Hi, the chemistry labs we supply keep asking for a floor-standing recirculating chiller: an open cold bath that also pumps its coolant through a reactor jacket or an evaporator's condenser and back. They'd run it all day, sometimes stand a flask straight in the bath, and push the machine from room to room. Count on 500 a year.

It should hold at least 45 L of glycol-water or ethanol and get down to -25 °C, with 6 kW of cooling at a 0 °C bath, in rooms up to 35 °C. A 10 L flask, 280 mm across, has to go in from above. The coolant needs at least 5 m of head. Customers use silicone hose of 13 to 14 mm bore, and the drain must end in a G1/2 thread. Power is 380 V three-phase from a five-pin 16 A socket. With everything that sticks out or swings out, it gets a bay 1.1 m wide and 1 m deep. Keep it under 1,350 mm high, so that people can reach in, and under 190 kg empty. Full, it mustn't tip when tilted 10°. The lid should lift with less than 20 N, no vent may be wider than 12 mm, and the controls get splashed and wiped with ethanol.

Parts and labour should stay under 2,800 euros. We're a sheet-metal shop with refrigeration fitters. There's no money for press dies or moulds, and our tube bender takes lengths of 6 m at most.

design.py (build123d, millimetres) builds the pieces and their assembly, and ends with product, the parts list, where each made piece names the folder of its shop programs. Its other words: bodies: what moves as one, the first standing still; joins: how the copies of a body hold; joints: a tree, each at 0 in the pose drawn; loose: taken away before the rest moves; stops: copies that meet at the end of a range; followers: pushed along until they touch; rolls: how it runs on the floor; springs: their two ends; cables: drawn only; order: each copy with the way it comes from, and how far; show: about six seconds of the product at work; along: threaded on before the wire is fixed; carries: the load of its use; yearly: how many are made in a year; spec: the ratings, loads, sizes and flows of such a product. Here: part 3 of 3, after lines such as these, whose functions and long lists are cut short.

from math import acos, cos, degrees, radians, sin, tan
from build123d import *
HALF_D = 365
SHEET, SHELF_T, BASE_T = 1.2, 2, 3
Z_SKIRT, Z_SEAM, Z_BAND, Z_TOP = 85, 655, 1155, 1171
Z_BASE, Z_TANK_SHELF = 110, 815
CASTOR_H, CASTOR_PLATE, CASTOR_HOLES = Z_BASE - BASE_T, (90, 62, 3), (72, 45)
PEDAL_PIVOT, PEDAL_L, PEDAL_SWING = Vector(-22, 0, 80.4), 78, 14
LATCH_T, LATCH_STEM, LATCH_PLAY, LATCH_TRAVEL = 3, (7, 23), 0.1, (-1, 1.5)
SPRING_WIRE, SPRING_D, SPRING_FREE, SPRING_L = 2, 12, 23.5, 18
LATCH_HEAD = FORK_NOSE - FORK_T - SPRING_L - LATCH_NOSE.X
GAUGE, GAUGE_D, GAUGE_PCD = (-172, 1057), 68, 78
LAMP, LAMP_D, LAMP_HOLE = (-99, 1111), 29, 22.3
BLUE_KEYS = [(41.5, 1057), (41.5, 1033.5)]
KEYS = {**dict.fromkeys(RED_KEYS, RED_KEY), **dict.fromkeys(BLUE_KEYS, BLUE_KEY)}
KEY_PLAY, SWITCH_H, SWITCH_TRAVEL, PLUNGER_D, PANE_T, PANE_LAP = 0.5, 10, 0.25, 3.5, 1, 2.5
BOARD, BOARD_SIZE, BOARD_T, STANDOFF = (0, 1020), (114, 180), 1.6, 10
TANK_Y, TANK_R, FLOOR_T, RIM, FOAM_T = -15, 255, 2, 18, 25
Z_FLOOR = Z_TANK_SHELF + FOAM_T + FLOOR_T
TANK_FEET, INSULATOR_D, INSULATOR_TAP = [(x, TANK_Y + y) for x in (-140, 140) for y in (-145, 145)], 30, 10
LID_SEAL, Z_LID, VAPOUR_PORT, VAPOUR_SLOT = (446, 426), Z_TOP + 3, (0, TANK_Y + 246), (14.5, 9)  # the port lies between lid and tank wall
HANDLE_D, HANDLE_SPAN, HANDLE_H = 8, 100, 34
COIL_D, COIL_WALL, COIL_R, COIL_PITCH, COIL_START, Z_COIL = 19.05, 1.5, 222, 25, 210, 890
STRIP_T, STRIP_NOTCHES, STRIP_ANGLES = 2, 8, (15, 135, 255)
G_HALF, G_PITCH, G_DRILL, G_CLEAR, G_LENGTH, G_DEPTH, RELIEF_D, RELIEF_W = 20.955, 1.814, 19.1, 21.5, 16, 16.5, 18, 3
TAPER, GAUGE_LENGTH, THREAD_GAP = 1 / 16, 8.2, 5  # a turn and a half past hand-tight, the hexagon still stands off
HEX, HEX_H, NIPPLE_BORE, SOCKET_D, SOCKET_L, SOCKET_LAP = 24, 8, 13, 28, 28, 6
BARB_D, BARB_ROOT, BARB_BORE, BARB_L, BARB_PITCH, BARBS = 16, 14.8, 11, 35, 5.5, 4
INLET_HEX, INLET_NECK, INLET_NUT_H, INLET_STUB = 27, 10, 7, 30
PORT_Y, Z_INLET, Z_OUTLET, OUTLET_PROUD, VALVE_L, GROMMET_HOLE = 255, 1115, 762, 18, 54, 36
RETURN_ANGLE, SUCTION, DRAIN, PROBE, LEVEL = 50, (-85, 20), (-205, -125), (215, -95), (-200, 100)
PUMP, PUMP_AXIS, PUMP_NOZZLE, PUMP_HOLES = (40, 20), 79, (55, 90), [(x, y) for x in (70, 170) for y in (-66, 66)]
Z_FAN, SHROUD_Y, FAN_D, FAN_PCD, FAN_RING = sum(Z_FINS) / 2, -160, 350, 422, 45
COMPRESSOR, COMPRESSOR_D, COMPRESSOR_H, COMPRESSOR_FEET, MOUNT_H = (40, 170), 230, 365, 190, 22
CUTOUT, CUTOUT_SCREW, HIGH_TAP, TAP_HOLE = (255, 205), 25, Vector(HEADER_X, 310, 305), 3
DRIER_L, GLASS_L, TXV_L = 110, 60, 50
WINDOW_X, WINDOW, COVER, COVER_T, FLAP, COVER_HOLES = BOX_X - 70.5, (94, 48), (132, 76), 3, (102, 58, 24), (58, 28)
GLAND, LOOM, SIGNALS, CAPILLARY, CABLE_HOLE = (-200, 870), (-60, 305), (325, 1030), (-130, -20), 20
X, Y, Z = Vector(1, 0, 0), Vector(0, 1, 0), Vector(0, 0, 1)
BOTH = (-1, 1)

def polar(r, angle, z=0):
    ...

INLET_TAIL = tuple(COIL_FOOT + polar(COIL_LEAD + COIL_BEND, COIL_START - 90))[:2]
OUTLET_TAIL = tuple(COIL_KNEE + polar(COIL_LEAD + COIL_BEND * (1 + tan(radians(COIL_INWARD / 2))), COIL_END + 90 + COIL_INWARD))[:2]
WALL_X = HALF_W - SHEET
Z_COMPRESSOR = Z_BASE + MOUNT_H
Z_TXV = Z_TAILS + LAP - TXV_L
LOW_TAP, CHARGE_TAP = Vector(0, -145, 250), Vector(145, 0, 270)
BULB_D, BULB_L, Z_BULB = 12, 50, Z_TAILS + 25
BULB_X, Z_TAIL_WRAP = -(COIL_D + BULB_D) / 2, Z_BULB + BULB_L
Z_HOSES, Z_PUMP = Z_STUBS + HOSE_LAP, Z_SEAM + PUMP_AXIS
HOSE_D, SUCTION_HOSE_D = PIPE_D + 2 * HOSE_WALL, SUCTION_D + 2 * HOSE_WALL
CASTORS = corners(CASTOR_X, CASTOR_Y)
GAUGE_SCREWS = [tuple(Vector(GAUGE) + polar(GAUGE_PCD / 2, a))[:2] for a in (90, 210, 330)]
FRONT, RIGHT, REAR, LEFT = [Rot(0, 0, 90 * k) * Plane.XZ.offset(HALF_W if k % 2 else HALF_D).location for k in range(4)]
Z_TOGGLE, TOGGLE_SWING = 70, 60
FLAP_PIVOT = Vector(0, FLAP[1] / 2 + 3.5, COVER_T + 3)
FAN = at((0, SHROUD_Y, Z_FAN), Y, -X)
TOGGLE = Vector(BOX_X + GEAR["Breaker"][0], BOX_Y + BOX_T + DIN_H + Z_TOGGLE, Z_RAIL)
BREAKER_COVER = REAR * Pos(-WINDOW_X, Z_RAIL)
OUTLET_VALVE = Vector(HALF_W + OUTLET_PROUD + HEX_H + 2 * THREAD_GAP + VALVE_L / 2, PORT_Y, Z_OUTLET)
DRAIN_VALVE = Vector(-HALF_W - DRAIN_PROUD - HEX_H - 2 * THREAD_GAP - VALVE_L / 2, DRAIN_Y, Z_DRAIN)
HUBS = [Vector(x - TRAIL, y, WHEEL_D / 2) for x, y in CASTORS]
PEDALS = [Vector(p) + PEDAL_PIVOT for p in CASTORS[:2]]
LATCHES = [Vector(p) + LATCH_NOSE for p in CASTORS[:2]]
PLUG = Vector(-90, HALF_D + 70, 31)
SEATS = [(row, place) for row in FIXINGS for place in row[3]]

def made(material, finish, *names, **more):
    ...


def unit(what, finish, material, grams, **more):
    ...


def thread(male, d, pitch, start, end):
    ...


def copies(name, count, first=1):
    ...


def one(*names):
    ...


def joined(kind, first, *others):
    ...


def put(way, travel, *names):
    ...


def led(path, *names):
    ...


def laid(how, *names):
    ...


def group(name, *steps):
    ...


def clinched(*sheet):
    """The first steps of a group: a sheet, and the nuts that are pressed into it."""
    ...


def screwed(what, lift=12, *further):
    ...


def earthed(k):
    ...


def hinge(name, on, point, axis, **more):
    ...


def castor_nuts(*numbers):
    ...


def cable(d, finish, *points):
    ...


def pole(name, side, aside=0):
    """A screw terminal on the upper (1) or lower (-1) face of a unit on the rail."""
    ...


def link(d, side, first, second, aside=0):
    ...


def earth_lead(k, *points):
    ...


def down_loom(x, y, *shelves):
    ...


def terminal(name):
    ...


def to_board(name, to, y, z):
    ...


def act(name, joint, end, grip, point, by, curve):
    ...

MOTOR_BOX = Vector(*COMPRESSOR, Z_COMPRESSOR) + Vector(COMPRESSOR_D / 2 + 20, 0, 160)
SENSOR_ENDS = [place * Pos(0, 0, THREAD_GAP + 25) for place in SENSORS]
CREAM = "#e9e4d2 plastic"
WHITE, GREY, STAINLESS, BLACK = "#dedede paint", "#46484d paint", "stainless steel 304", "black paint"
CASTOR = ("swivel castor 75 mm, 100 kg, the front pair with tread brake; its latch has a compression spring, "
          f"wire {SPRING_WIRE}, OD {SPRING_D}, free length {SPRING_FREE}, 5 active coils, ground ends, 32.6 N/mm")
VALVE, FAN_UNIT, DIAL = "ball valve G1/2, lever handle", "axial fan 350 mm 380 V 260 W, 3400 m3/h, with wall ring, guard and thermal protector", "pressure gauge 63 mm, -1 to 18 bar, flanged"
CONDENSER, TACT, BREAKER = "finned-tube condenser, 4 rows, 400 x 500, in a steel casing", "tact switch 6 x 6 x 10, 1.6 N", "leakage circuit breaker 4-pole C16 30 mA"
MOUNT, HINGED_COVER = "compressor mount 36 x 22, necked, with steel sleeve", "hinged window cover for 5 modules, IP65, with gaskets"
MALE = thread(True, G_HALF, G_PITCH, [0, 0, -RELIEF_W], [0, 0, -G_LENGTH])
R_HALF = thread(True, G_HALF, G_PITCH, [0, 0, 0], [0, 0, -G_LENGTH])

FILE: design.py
INLET_MOUTH = Vector(WALL_X + INLET_NECK + BARB_L, PORT_Y, Z_INLET)
SWITCHGEAR = one("Terminals", "Breaker", "Fuse holder", "Protection relay", "Contactor", "Pump relay", "Power supply", "Limiter")
HARDWARE = {
    "ISO4017 M8x20": ["Castor bolt"], "ISO4017 M8x50": ["Compressor bolt"], "ISO4017 M8x12": ["Vessel bolt"], "ISO7040 M8": ["Castor nut", "Compressor nut"],
    "ISO4017 M6x16": ["Condenser bolt", "Pump bolt"], "ISO7040 M6": ["Condenser nut", "Pump nut"], "ISO4017 M6x12": ["Fan bolt"], "CLINCH M6": ["Fan nut"],
    "ISO7045 M4x8": ["Pan screw"], "CLINCH M4": ["Clinch nut"], "ISO7045 M4x10 A2": ["Handle screw"], "ISO7045 M3x6": ["Board screw", "Gauge screw"],
    "STANDOFF M3x10": ["Standoff"], "STUD M5x12": ["Earth stud"], "ISO4032 M5": ["Earth nut"], "ISO4017 M6x10": ["Tank bolt"]}

product = {
    "name": "Low-temperature recirculating chiller, 50 L",
    "yearly": 500,
    "pieces": {
        **made("mild steel S235", GREY, "Base", "Rail", "Post", "Pump shelf", "Tank shelf"),
        **made("steel DC01", WHITE, "Left panel", "Right panel", "Front panel", "Rear panel", "Grille"),
        **made("steel DC01", GREY, "Shroud", "Switch box"),
        **made(STAINLESS, STAINLESS, "Deck", "Deck collar", "Lid", "Lid ring", "Tank floor", "Tank shell", "Tank rim", "Coil strip", "Suction stub", "Hose tail",
               "Tail sleeve", "Supply pipe", "Drain pipe", "Outlet bracket", "Drain bracket"),
        **made(STAINLESS, BLACK, "Lid handle"),
        **made(STAINLESS, STAINLESS, "Socket", threads=[thread(False, G_HALF, G_PITCH, [0, 0, 0], [0, 0, -G_DEPTH])]),
        **made(STAINLESS, STAINLESS, "Nipple", threads=[MALE, thread(True, G_HALF, G_PITCH, [0, 0, HEX_H + RELIEF_W], [0, 0, HEX_H + G_LENGTH])]),
        **made(STAINLESS, STAINLESS, "Hose barb", threads=[MALE]),
        **made(STAINLESS, STAINLESS, "Inlet fitting", threads=[thread(True, G_HALF, G_PITCH, [0, 0, HEX_H + RELIEF_W], [0, 0, HEX_H + INLET_NECK])]),
        **made("copper", "nickel", "Lower coil", "Upper coil"),
        **made("copper", "copper", "Discharge line", "Condenser line", "Liquid line", "Suction line", "Intake line"),
        **made("foam", "black rubber", "Foam jacket", "Foam pad"),
        **made("PET", "#14212a plastic", "Overlay", flexible=True),
        **made("PET", "#f0c419 plastic", "Ramp label", flexible=True),
        **made("PET", "clear", "Window"),
        **made("FR4", "green", "Board"),
        **{name: {"bought": size} for size, names in HARDWARE.items() for name in names},
        "Castor plate": unit(CASTOR, "zinc steel", "mild steel S235", 200),
        "Castor fork": unit(CASTOR, "zinc steel", "mild steel S235", 210),
        "Castor wheel": unit(CASTOR, "black rubber", "PA6", 120),
        "Brake pedal": unit(CASTOR, "zinc steel", "mild steel S235", 78),
        "Latch bolt": unit(CASTOR, "zinc steel", "steel C45", 11),
        "Latch spring": unit(CASTOR, "zinc steel", "spring steel", 4),
        "Condenser": unit(CONDENSER, "#3c3d42 paint", "galvanised steel DX51D", 7000),
        "Condenser tubes": unit(CONDENSER, "copper", "copper", 4000),
        "Fan guard": unit(FAN_UNIT, BLACK, "mild steel S235", 3500),
        "Fan rotor": unit(FAN_UNIT, BLACK, "mild steel S235", 1700),
        "Compressor": unit("hermetic compressor R404A 380 V 3500 W with thermal protector", BLACK, "mild steel S235", 38000),
        "Rubber mount": unit(MOUNT, "black rubber", "rubber NR", 25),
        "Mount sleeve": unit(MOUNT, "zinc steel", "mild steel S235", 12),
        "Mount washer": unit("large washer M8, ISO 7093", "zinc steel", "mild steel S235", 6),
        "Access saddle": unit("braze-on access saddle for 1/2 in tube, 1/4 SAE, with flare nut", "brass", "brass CW617N", 30),
        "Receiver": unit("liquid receiver 1 L", BLACK, "mild steel S235", 1300, threads=[thread(False, 8, 1.25, [0, 0, 0], [0, 0, 12])]),
        "Accumulator": unit("suction accumulator 2.4 L", BLACK, "mild steel S235", 2200, threads=[thread(False, 8, 1.25, [0, 0, 0], [0, 0, 12])]),
        "Drier": unit("filter drier 3/8 in, brazed", "#1f4a9c paint", "copper", 250),
        "Sight glass": unit("refrigerant sight glass 3/8 in, brazed", "brass", "brass CW617N", 100),
        "Expansion valve": unit("thermostatic expansion valve R404A 7 kW with bulb and pressure limit (MOP), brazed", "brass", "brass CW617N", 200),
        "Coil coupling": unit("copper capillary coupling 3/4 in", "nickel", "copper", 15),  # plated with the coil
        **{name: unit("foam insulation tape, wound 9 thick", "#ece6c4 rubber", "foam", 30) for name in ("Suction wrap", "Intake wrap", "Bulb wrap")},
        **{name + " wrap": unit("foam insulation tape, wound 19 thick", "#ece6c4 rubber", "foam", grams)
           for name, grams in (("Accumulator", 150), ("Valve", 20), ("Tail", 20), ("Pump", 80), ("Supply", 100), ("Drain", 100), ("Return", 20), ("Boss", 6))},
        "Tank stud": unit("capacitor-discharge weld stud M6 x 8, ISO 13918", STAINLESS, STAINLESS, 2, threads=[thread(True, 6, 1, [0, 0, 0], [0, 0, -8])]),
        "Insulator": unit("standoff insulator 30 x 25 with two M6 inserts", "#8c2a1e plastic", "PA6-GF30", 30,
                          threads=[thread(False, 6, 1, [0, 0, z], [0, 0, abs(z - INSULATOR_TAP)]) for z in (0, FOAM_T)]),
        "Strainer": unit("slotted suction strainer 50 x 30, push-in", STAINLESS, STAINLESS, 55),
        "Box seal": unit("self-adhesive strip of soft closed-cell EPDM foam, 10 x 6", "black rubber", "foam", 9),
        "Cover frame": unit(HINGED_COVER, "grey plastic", "PC V0", 25),
        "Cover flap": unit(HINGED_COVER, "clear", "PC V0", 30),
        "Inlet nut": unit("back nut G1/2", STAINLESS, STAINLESS, 16, threads=[thread(False, G_HALF, G_PITCH, [0, 0, 0], [0, 0, INLET_NUT_H])]),
        "Gasket": unit("self-adhesive strip of soft closed-cell EPDM foam, 10 x 10", "black rubber", "foam", 20),
        "Lid seal": unit("self-adhesive soft silicone lip seal 10 x 5", "white rubber", "silicone", 25),
        "Sensing bulb": unit("sensing bulb of the expansion valve", "copper", "copper", 20),
        "Bulb strap": unit("copper strap clip 10 x 0.5 for a sensing bulb", "copper", "copper", 4, flexible=True),
        "Pressure switch": unit("high-pressure switch 28 bar, with reset", "#e8e6df paint", "mild steel S235", 350),
        "Pt100 probe": unit("Pt100 temperature probe with two elements, 6 x 56, R1/2", STAINLESS, STAINLESS, 100, threads=[R_HALF]),
        "Level switch": unit("float level switch, reed contact 1 A, for -40 C and alcohols, R1/2", STAINLESS, STAINLESS, 100, threads=[R_HALF]),
        "Pump": unit("magnetic-drive pump 230 V 280 W with thermal protector, stainless head for -40 C, 60 L/min, 6 m", "#2a3138 paint", STAINLESS, 6500),
        "Suction hose": unit("silicone elbow hose 24 x 31", "white rubber", "silicone", 50, tube=SUCTION_HOSE_D),

        **{name + " hose": unit("silicone hose 18 x 25", "white rubber", "silicone", grams, tube=HOSE_D) for name, grams in (("Supply", 15), ("Drain", 150), ("Return", 35))},
        "Suction clamp": unit("worm-drive hose clamp 25 to 40", STAINLESS, STAINLESS, 11),
        "Hose clamp": unit("worm-drive hose clamp 16 to 27", STAINLESS, STAINLESS, 10),
        "Valve body": unit(VALVE, "brass", "brass CW617N", 130, threads=[thread(False, G_HALF, G_PITCH, [s * VALVE_L / 2, 0, 0], [s * (VALVE_L / 2 - G_LENGTH - 1), 0, 0]) for s in BOTH]),
        "Valve ball": unit(VALVE, "chrome", STAINLESS, 45),
        "Valve grip": unit(VALVE, "#d9822b plastic", "PVC", 4),
        "Grommet": unit("rubber grommet 20 x 16, groove 2", "black rubber", "rubber EPDM", 2),
        "Outlet grommet": unit("rubber grommet 36 x 28", "black rubber", "rubber EPDM", 6),
        **{name: unit(f"toothed lock washer M{d}, DIN 6798", "zinc steel", "spring steel", grams)
           for name, d, grams in (("Lock washer", 4, 0.15), ("Toothed washer", 5, 0.28), ("Fan washer", 6, 0.35), ("Tank washer", 6, 0.35), ("Vessel washer", 8, 0.75))},
        "DIN rail": unit("top-hat rail 35 x 7.5, 320 long", "zinc steel", "steel DC01", 100),
        "Terminals": unit("terminal block, 5 ways with earth, for DIN rail", "grey plastic", "PA6 V0", 90),
        "Breaker": unit(BREAKER, "white plastic", "PA6 V0", 420),
        "Breaker toggle": unit(BREAKER, "blue plastic", "PA6 V0", 10),
        "Fuse holder": unit("fuse holder 10 x 38 with neutral, for DIN rail, with fuse aM 4 A", "white plastic", "PA6 V0", 80),
        "Protection relay": unit("phase-sequence and overload relay 380 V 10 A, for DIN rail", "white plastic", "PA6 V0", 150),
        "Contactor": unit("contactor 3-pole 25 A, coil 12 V DC 4 W, for DIN rail", "white plastic", "PA6 V0", 230),
        "Pump relay": unit("relay 230 V 16 A, coil 12 V DC 0.5 W, for DIN rail", "white plastic", "PA6 V0", 70),
        "Power supply": unit("power supply 230 V to 12 V 2 A, for DIN rail", "grey plastic", "PC V0", 120),
        "Limiter": unit("temperature limiter 12 V 1 W, Pt100, high and low limit, two contacts, for DIN rail", "grey plastic", "PC V0", 130),
        "Cable gland": unit("cable gland M25", "black plastic", "PA6", 20, threads=[thread(True, 25, 1.5, [0, 0, 0], [0, 0, -10])]),
        "Gland nut": unit("lock nut M25 x 1.5", "black plastic", "PA6", 3, threads=[thread(False, 25, 1.5, [0, 0, 0], [0, 0, 5])]),
        "Mains plug": unit("five-pin mains plug 16 A 400 V, IEC 60309", "red plastic", "PA6", 170),
        "Display": unit("LCD module 128 x 64, SPI, with backlight 3.3 V 0.1 W", "#21262c plastic", "PC", 45),
        "Tact switch": unit(TACT, "black plastic", "PA6", 0.3),
        "Switch plunger": unit(TACT, "black plastic", "PA6", 0.1),
        "Gauge": unit(DIAL, "chrome", STAINLESS, 150, threads=[thread(False, 3, 0.5, [x - GAUGE[0], z - GAUGE[1], -SHEET], [x - GAUGE[0], z - GAUGE[1], -SHEET - 3]) for x, z in GAUGE_SCREWS]),
        "Gauge dial": unit(DIAL, "#c4c7cc paint", "aluminium 5052-H32", 5),
        "Gauge pointer": unit(DIAL, BLACK, "aluminium 5052-H32", 0.2),
        "Gauge glass": unit(DIAL, "clear", "PC", 7),
        "Lamp": unit("pilot lamp 22 mm, green LED, 12 V 0.2 W", "#0a9464 plastic", "PC", 18, threads=[thread(True, 22, 1.5, [0, 0, 0], [0, 0, -14])]),
        "Lamp nut": unit("lock nut M22 x 1.5", "black plastic", "PA6", 3, threads=[thread(False, 22, 1.5, [0, 0, 0], [0, 0, 6])]),
    },
    "bodies": {
        "frame": one("Base"),
        "lid": one("Lid", "Lid ring", "Lid handle", *copies("Handle screw", 2)),
        "outlet": one("Valve ball", "Valve grip"), "drain": one("Valve ball-2", "Valve grip-2"),
        "fan": one("Fan rotor"), "breaker": one("Breaker toggle"), "cover": one("Cover flap"),
        **{f"switch {k}": [f"Switch plunger-{k}"] for k in range(1, 7)},
        **{f"swivel {k}": [f"Castor fork-{k}", *[f"Latch spring-{k}"] * (k < 3)] for k in range(1, 5)},
        **{f"wheel {k}": [f"Castor wheel-{k}"] for k in range(1, 5)},
        **{f"brake {k}": [f"Brake pedal-{k}"] for k in (1, 2)},
        **{f"latch {k}": [f"Latch bolt-{k}"] for k in (1, 2)},
    },
    "joins": [
        # MIG welds in the frame, TIG welds in stainless
        *joined("weld", "Base", *copies("Rail", 2)), *joined("weld", "Tank shelf", *copies("Rail", 4, 3)),
        *[join for post in copies("Post", 4) for join in joined("weld", post, "Base", "Pump shelf", "Tank shelf")],
        *joined("weld", "Tank floor", "Tank shell", "Suction stub", "Hose tail-1", *copies("Socket", 4, 3), *copies("Tail sleeve", 2), *copies("Tank stud", 4)),
        *joined("weld", "Tank shell", "Tank rim", "Hose tail-2", *copies("Coil strip", 3)),
        *joined("weld", "Drain pipe", "Socket-2", "Drain bracket", "Hose tail-4"),
        *joined("weld", "Supply pipe", "Socket-1", "Hose tail-3", *copies("Outlet bracket", 2)), *joined("weld", "Lid", "Lid ring"), *joined("weld", "Deck", "Deck collar", "Hose tail-5"),
        *joined("solder", "Lower coil", "Coil coupling", "Tail sleeve-1", "Expansion valve"),
        *joined("solder", "Upper coil", "Coil coupling", "Tail sleeve-2", "Suction line"), *joined("solder", "Discharge line", "Access saddle"),
        *joined("solder", "Compressor", "Discharge line", "Intake line"), *joined("solder", "Accumulator", "Suction line", "Intake line"),
        *joined("solder", "Condenser tubes", "Discharge line", "Condenser line"), *joined("solder", "Receiver", "Condenser line", "Drier"),
        *joined("solder", "Sight glass", "Drier", "Liquid line"), *joined("solder", "Expansion valve", "Liquid line"),
        # Soft solder, adhesive, clinch parts and clips
        *joined("solder", "Board", "Display", *copies("Tact switch", 6)),
        *joined("glue", "Foam jacket", "Tank shell", "Tank floor"), *joined("glue", "Foam pad", "Tank floor"), *joined("glue", "Gasket", "Tank rim"), *joined("glue", "Lid seal", "Deck"),
        *joined("glue", "Overlay", "Front panel", "Window"), *joined("glue", "Ramp label", "Front panel"), *joined("glue", "Box seal", "Rear panel"), *joined("rests", "Strainer", "Tank floor"),
        *joined("glue", "Accumulator wrap", "Accumulator"), *joined("glue", "Valve wrap", "Lower coil"), *joined("glue", "Pump wrap", "Pump"),
        *joined("glue", "Drain wrap", "Drain pipe"), *joined("glue", "Return wrap", "Foam jacket"),
        *joined("glue", "Boss wrap-1", "Foam pad", "Socket-3", "Pt100 probe"), *joined("glue", "Boss wrap-2", "Foam pad", "Socket-4", "Level switch"),
        *joined("glue", "Suction wrap", "Suction line"), *joined("glue", "Intake wrap", "Intake line"), *joined("glue", "Supply wrap", "Supply pipe"),
        *joined("glue", "Tail wrap-1", "Lower coil"), *joined("glue", "Tail wrap-2", "Upper coil"), *joined("glue", "Bulb wrap", "Upper coil"),
        *joined("clamp", "Bulb strap", "Sensing bulb", "Upper coil"),
        *joined("press", "Front panel", *copies("Standoff", 6)), *joined("press", "Shroud", *copies("Fan nut", 4)),
        *[[*one(sheet), f"Earth stud-{k}", "press"] for k, sheet in enumerate(("Switch box", "Rear panel", "Tank shelf"), 1)],
        *[[*one(row[1]), f"Clinch nut-{k}", "press"] for k, (row, place) in enumerate(SEATS, 1)],
        *joined("clamp", "Suction hose", *copies("Suction clamp", 2)), *joined("clamp", "Supply hose", *copies("Hose clamp", 2)),
        *joined("clamp", "Drain hose", *copies("Hose clamp", 4, 3)), *joined("clamp", "Return hose", *copies("Hose clamp", 6, 5)), *joined("snap", "DIN rail", *SWITCHGEAR),
        *[[f"Valve ball-{k}", f"Valve grip-{k}", "press"] for k in (1, 2)],
        *joined("press", "Suction hose", "Suction stub", "Pump"), *joined("press", "Supply hose", "Pump", "Hose tail-3"),
        *joined("press", "Drain hose", "Hose tail-1", "Hose tail-4"), *joined("press", "Return hose", "Hose tail-2", "Inlet fitting"),
        *joined("crimp", "Gauge", "Gauge glass", "Gauge dial"), *joined("press", "Gauge dial", "Gauge pointer"),
    ],
    "joints": [
        {"name": "lid", "type": "slide", "on": "frame", "moves": "lid", "at": [0, TANK_Y, Z_LID], "axis": Z, "range": [0, 120], "loose": True},
        hinge("outlet", "frame", OUTLET_VALVE, -Z, range=[0, 90], holds_by=one("Valve ball", "Valve body")),
        hinge("drain", "frame", DRAIN_VALVE, -Y, range=[0, 90], holds_by=one("Valve ball-2", "Valve body-2")),
        hinge("fan", "frame", [0, SHROUD_Y, Z_FAN], Y),
        hinge("cover", "frame", (BREAKER_COVER * Pos(FLAP_PIVOT)).position, X, range=[0, 100], holds_by="hand"),
        hinge("breaker", "frame", TOGGLE, X, range=[0, TOGGLE_SWING], holds_by=one("Breaker toggle", "Breaker"), after={"cover": 100}),
        *[{"name": f"switch {k}", "type": "slide", "on": "frame", "moves": f"switch {k}", "at": [x, STANDOFF - HALF_D, z], "axis": Y, "range": [0, SWITCH_TRAVEL]}
          for k, (x, z) in enumerate(KEYS, 1)],
        *[hinge(f"swivel {k}", "frame", [*p, CASTOR_H], Z) for k, p in enumerate(CASTORS, 1)],
        *[hinge(f"wheel {k}", f"swivel {k}", p, Y) for k, p in enumerate(HUBS, 1)],
        *[hinge(f"brake {k}", f"swivel {k}", p, -Y, range=[0, PEDAL_SWING], holds_by=[f"Brake pedal-{k}", f"Latch bolt-{k}"], after={f"swivel {k}": 90}) for k, p in enumerate(PEDALS, 1)],
        *[{"name": f"latch {k}", "type": "slide", "on": f"swivel {k}", "moves": f"latch {k}", "at": p, "axis": X, "range": LATCH_TRAVEL} for k, p in enumerate(LATCHES, 1)],
    ],
    "followers": [{"joint": f"latch {k}", "between": [f"Latch bolt-{k}", f"Brake pedal-{k}"], "toward": -1} for k in (1, 2)],
    "springs": [{"copy": f"Latch spring-{k}", "from": [f"latch {k}", p + X * LATCH_HEAD], "to": [f"swivel {k}", p + X * (LATCH_HEAD + SPRING_L)]} for k, p in enumerate(LATCHES, 1)],
    "stops": [
        *[{"joint": name, "at": end, "between": [f"Valve ball-{k}", f"Valve body-{k}"]} for k, name in ((1, "outlet"), (2, "drain")) for end in (0, 90)],
        *[{"joint": f"switch {k}", "at": SWITCH_TRAVEL, "between": [f"Switch plunger-{k}", f"Tact switch-{k}"]} for k in range(1, 7)],
        *[{"joint": f"brake {k}", "at": end, "between": [f"Brake pedal-{k}", f"Castor {name}-{k}"]} for k in (1, 2) for end, name in ((0, "fork"), (PEDAL_SWING, "wheel"))],
    ],
    "rolls": {"along": X, "wheels": [[f"wheel {k}", f"Castor wheel-{k}"] for k in range(1, 5)]},
    "cables": [
        cable(14, "black rubber", (PLUG, -X), (PLUG + Vector(-110, 0, 110), Z), ((GLAND[0], PLUG.Y, GLAND[1] - 70), Z), ((GLAND[0], HALF_D + 30, GLAND[1]), -Y),
              ((GLAND[0], HALF_D - 12, GLAND[1]), -Y), (pole("Terminals", -1), Z)),
        earth_lead(1), earth_lead(2), earth_lead(3, ((-130, 315, 850), X - Z), *down_loom(-1, 5.5, Z_TANK_SHELF), ((-35, 308, Z_TANK_SHELF - 35), X)),
        link(7, 1, "Terminals", "Breaker"), link(6, -1, "Breaker", "Protector", 25), link(6, 1, "Protector", "Contactor"),
        link(4, -1, "Breaker", "Fuse", 5), link(4, 1, "Fuse", "Pump relay", 4), link(4, 1, "Fuse", "Protector", -4), link(4, -1, "Protector", "Supply", -8),
        cable(8, CREAM, (pole("Contactor", -1), -Z), *down_loom(-3.5, 0, Z_TANK_SHELF, Z_SEAM), ((60, 320, 520), X), (MOTOR_BOX + Y * 20, -Z)),
        cable(5, CREAM, (MOTOR_BOX - Y * 40 - Z * 50, -Y), ((120, 10, 280), -X), (FAN * Pos(0, 0, 96), -Y)),
        cable(5, CREAM, (pole("Pump relay", -1, 4), -Z), *down_loom(3.5, -4, Z_TANK_SHELF), ((60, 220, 700), X - Y), ((PUMP[0] + 160, PUMP[1] + 58, Z_PUMP), -Y)),
        # 12 V: the limiter, on the probe's second element, and the level switch lie in series with both coils; the pressure switch with the contactor's
        to_board("Supply", "supply", -4, 0), to_board("Limiter", "contactor", 4, 0), to_board("Pump relay", "pump", 0, 4),
        link(2, 1, "Limiter", "Contactor", 10), link(2, 1, "Limiter", "Pump relay", -4), link(2, 1, "Limiter", "Supply", -10),
        cable(4, "grey plastic", (pole("Limiter", -1, 10), -Z), *down_loom(5.5, 0.5, Z_TANK_SHELF), ((120, 120, 700), X - Y), ((200, 130, 690), X), ((290, 0, 700), -Y), (SENSOR_ENDS[0], Z)),
        cable(4, "grey plastic", (pole("Limiter", -1, -10), -Z), *down_loom(-1, -5.7, Z_TANK_SHELF), ((-150, 200, 730), -X - Y), (SENSOR_ENDS[1], Z)),
        cable(4, CREAM, (pole("Contactor", -1, 10), -Z), *down_loom(3, 5, Z_TANK_SHELF, Z_SEAM), ((120, 340, 450), X - Z), ((CUTOUT[0] - 34, CUTOUT[1] + 25, Z_BASE + 82), -Z)),
        *[cable(2, finish, (FRONT * Pos(LAMP[0] + 2 * x, LAMP[1], -42), Y), ((-75 - x, -325, 940), -Z), (terminal("lamp") * Pos(x, 0), Z))
          for finish, x in (("red plastic", -2.5), ("black plastic", 2.5))],
        cable(4, "grey plastic", (SENSOR_ENDS[0], -Z), ((120, -250, 750), -Y), ((50, -354, Z_TANK_SHELF - 15), Z), (terminal("probe"), Z)),
        cable(2.5, "copper", (FRONT * Pos(*GAUGE, -50), Y), ((-200, -310, 940), -Z), ((-220, -354, Z_TANK_SHELF - 15), -Z), ((-150, -220, 740), Y),
              ((*CAPILLARY, Z_SEAM), -Z), ((-50, -25, 440), X - Z), (Vector(*COMPRESSOR, Z_COMPRESSOR) + LOW_TAP, Y)),
        cable(2.5, "copper", ((CUTOUT[0] - 34, CUTOUT[1] - 25, Z_BASE + 104), Z), ((222, 215, 305), Y), ((226, 240, 280), -Z), ((230, 215, 255), -Y), ((234, 190, 280), Z),
              (HIGH_TAP - Y * 34, Y)),
        cable(2, "copper", ((INLET_TAIL[0] - 39, INLET_TAIL[1], Z_TXV + TXV_L / 2), -X), ((-250, 20, 560), X + Y), ((OUTLET_TAIL[0] + BULB_X, OUTLET_TAIL[1], Z_BULB), Z)),
    ],
    "carries": [{"on": one("Tank floor"), "newtons": 540}],
    "spec": {
        "grams": 165000, "volts": 380, "watts": 4000, "bar": 0.6, "range_c": [-30, 35], "meets": ["water", "ethanol"],
        "mates": [["Socket-1", "G1/2"], ["Nipple-1", "G1/2"], ["Valve body-2", "G1/2"]],
        "wetted": one("Tank floor", "Tank shell", "Lower coil", "Upper coil", "Coil coupling", "Coil strip", "Suction stub", "Suction hose", "Pump", "Supply hose",
                      "Supply pipe", "Return hose", "Socket", "Nipple", "Valve body", "Valve ball", "Hose barb", "Hose tail", "Drain hose", "Drain pipe", "Pt100 probe",
                      "Inlet fitting", "Tail sleeve", "Strainer", "Level switch"),
        "loads": [{"in": "Supply pipe-1", "bar": 0.6}, {"in": "Discharge line-1", "bar": 28}, {"in": "Lower coil-1", "bar": 16}, {"in": "Suction line-1", "bar": 16}],
        "flows": [
            {"of": "water", "bar": 0.6, "in": INLET_MOUTH - X * 3, "out": OUTLET_VALVE + X * (VALVE_L / 2 + THREAD_GAP + HEX_H + BARB_L - 3),
             "open": {"outlet": 0}, "shut": {"outlet": 90}, "bore": 10},
            {"of": "water", "bar": 0.1, "in": [*DRAIN, Z_FLOOR - 5], "out": DRAIN_VALVE - X * (VALVE_L / 2 - 3), "open": {"drain": 90}, "shut": {"drain": 0}, "bore": 12}],
        "acts": [
            act("tread brake", "brake 1", PEDAL_SWING, "Brake pedal-1", PEDALS[0] + Vector(8 - PEDAL_L, 0, 1.5), ["Latch spring-1", one("Latch bolt", "Brake pedal")],
                [[0, 56], [1, 62], [4, 30], [7, 8], [9, -4], [13, -25], [PEDAL_SWING, -22]]),
            {"act": "hose on barb", "mate": "silicone hose 14 x 20", "from": 0, "to": 25, "grip": "Inlet fitting-1", "at": INLET_MOUTH - X * 10,
             "hold": "Base-1", "by": ["stretch of the hose"], "curve": [[0, 0], [5, 30], [15, 45], [25, 60]], "source": "worked"},
            act("lift", "lid", 120, "Lid handle-1", [0, TANK_Y, Z_LID + SHEET + HANDLE_H], [], [[0, 17], [120, 17]]),
            act("open cover", "cover", 100, "Cover flap-1", (BREAKER_COVER * Pos(0, -FLAP[1] / 2 - 6, COVER_T + 13)).position, ["bought latch"], [[0, 5], [5, 0.2], [100, 0.2]]),
            act("raise breaker", "breaker", TOGGLE_SWING, "Breaker toggle-1", TOGGLE + Vector(0, 14, -8), ["bought latch"], [[0, 4], [45, 20], [TOGGLE_SWING, 2]]),
            act("shut outlet", "outlet", 90, "Valve grip-1", OUTLET_VALVE + Vector(70, 0, 34), ["friction of the PTFE seats"], [[0, 22], [10, 15], [80, 15], [90, 22]]),
            act("key press", "switch 5", SWITCH_TRAVEL, "Switch plunger-5", [BLUE_KEYS[0][0], STANDOFF - SWITCH_H - HALF_D, BLUE_KEYS[0][1]],
                ["the flat foil, through which the finger presses", "dome of the bought switch"], [[0, 0], [0.15, 2.5], [0.2, 2.2], [SWITCH_TRAVEL, 3.5]]),
            act("open drain", "drain", 90, "Valve grip-2", DRAIN_VALVE + Vector(0, -34, 70), ["friction of the PTFE seats"], [[0, 22], [10, 15], [80, 15], [90, 22]])],
    },
    "order": [
        *clinched("Base"), put(-Z, 60, *copies("Rail", 2)), put(Z, 60, *copies("Post", 4)), group("pump shelf", *clinched("Pump shelf")), put(Z, 220, "@pump shelf"),
        group("tank shelf", *clinched("Tank shelf"), earthed(3)[0], put(-Z, 60, *copies("Rail", 4, 3))), put(Z, 60, "@tank shelf"),
        *[put(-Z, 60, f"Castor plate-{k}", f"Castor fork-{k}", f"Castor wheel-{k}", *[f"Brake pedal-{k}", f"Latch bolt-{k}", f"Latch spring-{k}"] * (k < 3)) for k in range(1, 5)],
        put(Z, 40, *copies("Castor bolt", 3, 2), *copies("Castor bolt", 16, 5)), *castor_nuts(2, 3, *range(5, 17)),
        group("fins", *clinched("Condenser", "Condenser tubes")),
        group("condenser", {"put": one("Shroud")}, put(-Y, 20, *copies("Fan nut", 4)), put(Y, 120, "Fan guard", "Fan rotor"), put(Y, 30, *copies("Fan washer", 4)),
              put(Y, 30, *copies("Fan bolt", 4)), put(-Y, 60, "@fins"), *screwed("Shroud")),
        led([Z * 8, -Y * 340], "@condenser"), *[led([Z * 18, way * 150], f"Condenser bolt-{k}") for k, way in enumerate((-Y, -X, -Y, X), 1)],
        put(-Z, 20, *copies("Condenser nut", 4)), led([Y * 15, Y * 600], "Condenser line"), led([Y * 15, -X * 200], "Receiver"), led([Z * 10, -X * 250], "Accumulator"),
        put(-Z, 40, *copies("Vessel washer", 2)), put(-Z, 40, *copies("Vessel bolt", 2)),
        group("compressor", {"put": one("Compressor")}, put(-Z, 20, *copies("Rubber mount", 4)), put(-Z, 40, *copies("Mount sleeve", 4))),
        led([Z * 5, Y * 350], "@compressor"), put(-Z, 60, *copies("Compressor bolt", 4)),
        *[step for name in ("Mount washer", "Compressor nut") for step in (led([Z * 16, -Y * 60, X * 400], *copies(name, 2)), led([Z * 16, Y * 150], *copies(name, 4, 3)))],
        group("discharge", {"put": one("Discharge line")}, put(-Y, 20, "Access saddle")), put(Y, 650, "@discharge"), led([Z * 15, Y * 300], "Intake line"),
        *[led([Z * 15, -X * 200], name) for name in ("Drier", "Sight glass", "Liquid line", "Expansion valve", "Suction line")],
        led([Z * 10, X * 150], "Pressure switch"), *screwed("Pressure switch"),
        group("coil", {"put": one("Lower coil")}, put(polar(1, COIL_START + 90, 0.018), 14, "Coil coupling"), put(polar(1, COIL_START + 90, 0.018), 12, "Upper coil"),
              *[put(polar(1, COIL_START + a), 40, f"Coil strip-{k}") for k, a in enumerate(STRIP_ANGLES, 1)]),
        group("tank", {"put": one("Tank floor")}, put(-Z, 20, *copies("Tank stud", 4)), put(-Z, 20, "Suction stub", "Hose tail-1", *copies("Socket", 4, 3), *copies("Tail sleeve", 2)),
              put(Z, 20, "Tank shell"), put(Z, 20, "Tank rim"), put(polar(1, RETURN_ANGLE), 30, "Hose tail-2"), put(Z, 620, "@coil"),
              put(-Z, 90, "Pt100 probe", "Level switch"), put(-Z, 20, *copies("Insulator", 4)), put(-Z, 300, "Foam pad"), laid("wound", "Foam jacket"), put(Z, 20, "Gasket")),
        put(Z, 300, "@tank"), *[led([-Z * 30, way * 300], f"{name}-{k}", f"{name}-{k + 2}") for name in ("Tank washer", "Tank bolt") for k, way in ((1, -Y), (2, Y))],
        led([-X * 20, -Z * 30, -X * 200], "Sensing bulb"), laid("wound", "Bulb strap"),
        laid("wound", "Accumulator wrap", "Valve wrap", "Bulb wrap", *copies("Boss wrap", 2)), laid("wound", "Suction wrap", "Intake wrap", *copies("Tail wrap", 2)),
        led([Z * 2, X * 400], "Pump"), led([Z * 18, -Y * 350], "Pump bolt-1", "Pump bolt-3"), led([Z * 18, Y * 300], "Pump bolt-2", "Pump bolt-4"),
        led([-Z * 30, X * 250], *copies("Pump nut", 4)),
        group("outlet", {"put": one("Supply pipe")}, put(X, 100, *copies("Outlet bracket", 2)), put(X, 20, "Socket-1"), put(-Y, 20, "Hose tail-3")),
        put(Y, 30, "Supply hose"), put(Y, 60, "Hose clamp-1"), put(Y, 30, "Hose clamp-2"),
        led([Y * 27, X * 300], "@outlet"), *screwed("Outlet bracket", 12, -Y * 100, X * 150),
        group("drain", {"put": one("Drain pipe")}, put(-X, 40, "Drain bracket"), put(-X, 20, "Socket-2"), put(Z, 20, "Hose tail-4")), put(-X, 120, "@drain"),
        put(Z, 40, "Castor bolt-1", "Castor bolt-4"), *castor_nuts(1, 4), laid("threaded", "Suction hose", "Drain hose"),
        {"put": copies("Suction clamp", 2), "along": "Suction hose-1"}, {"put": copies("Hose clamp", 4, 3), "along": "Drain hose-1"},
        laid("wound", "Pump wrap", "Drain wrap"), laid("wound", "Supply wrap"),
        laid("threaded", "Return hose"), {"put": copies("Hose clamp", 6, 5), "along": "Return hose-1"}, put(X, 30, "Inlet fitting"), laid("wound", "Return wrap"),
        group("rail", {"put": one("DIN rail")}, *[put(Y, 20, *one(name, *["Breaker toggle"] * (name == "Breaker-1"))) for name in SWITCHGEAR]),
        group("box", *clinched("Switch box"), *earthed(1), led([Z * 20, Y * 100], "Grommet-1"), put(-X, 20, "Grommet-2"),
              put(Y, 100, "@rail"), *screwed("DIN rail")),
        put(Z, 20, *copies("Grommet", 4, 3)), led([Z * 5, Y * 100], "@box"), *screwed("Switch box"), *earthed(3)[1:],
        group("controller", {"put": one("Board")}, put(-Y, 20, "Display"), *[put(-Y, 20, f"Tact switch-{k}", f"Switch plunger-{k}") for k in range(1, 7)]),
        group("foil", {"put": one("Overlay")}, put(Y, 20, "Window")),
        group("front", *clinched("Front panel"), put(-Y, 20, *copies("Standoff", 6)), put(-Y, 20, "@foil"), put(-Y, 20, "Ramp label"),
              put(Y, 60, "@controller"), put(Y, 40, *copies("Board screw", 6)), put(Y, 60, "Gauge", "Gauge dial", "Gauge pointer", "Gauge glass"),
              put(-Y, 20, *copies("Gauge screw", 3)), put(-Y, 50, "Lamp"), put(Y, 50, "Lamp nut")),
        group("rear", *clinched("Rear panel"), *earthed(2), put(Y, 20, "Cable gland"), put(-Y, 50, "Gland nut"), put(Y, 20, "Cover frame", "Cover flap"),
              *screwed("Cover frame"), put(-Y, 20, "Box seal")),
        put(-Y, 80, "@front"), put(Y, 80, "@rear"), *screwed("Front panel", 30, -Y * 60), *screwed("Rear panel", 30, Y * 60),
        group("left", *clinched("Left panel")), group("right", *clinched("Right panel")), put(-X, 80, "@left"), put(X, 80, "@right"), *screwed("Sides"),
        put(X, 30, "Outlet grommet"), put(X, 50, "Inlet nut"), put(X, 20, "Nipple-1"), put(X, 20, "Valve body", "Valve ball", "Valve grip"), put(X, 20, "Hose barb"),
        put(-X, 20, "Nipple-2"), put(-X, 20, "Valve body-2", "Valve ball-2", "Valve grip-2"),
        led([-Z * 9, -Y * 40], "Grille-1"), led([-Z * 9, Y * 40], "Grille-2"), *screwed("Grille"),
        group("deck", {"put": one("Deck")}, put(-Z, 20, "Deck collar"), put(Z, 20, "Hose tail-5"), put(Z, 20, "Lid seal")), put(Z, 40, "@deck"), *screwed("Deck"),
        group("lid", {"put": one("Lid")}, put(-Z, 20, "Lid ring"), put(Z, 20, "Lid handle"), put(-Z, 30, *copies("Handle screw", 2))),
        put(Z, 400, "Strainer"), put(Z, 40, "@lid"), put(Y, 50, "Mains plug"),
    ],
    "show": [{"move": {"lid": 120}, "seconds": 1}, {"move": {"lid": 0}, "seconds": 1}, {"move": {"outlet": 90}, "seconds": 0.5},
             {"move": {"cover": 100}, "seconds": 0.3}, {"move": {"breaker": TOGGLE_SWING}, "seconds": 0.3}, {"light": True, "seconds": 0.3},
             {"move": {"cover": 0}, "seconds": 0.3}, {"move": {"outlet": 0}, "seconds": 0.5},
             {"move": {"switch 5": SWITCH_TRAVEL}, "seconds": 0.2}, {"move": {"switch 5": 0}, "seconds": 0.2}, {"move": {"fan": 1800}, "seconds": 2, "steady": True}],
}
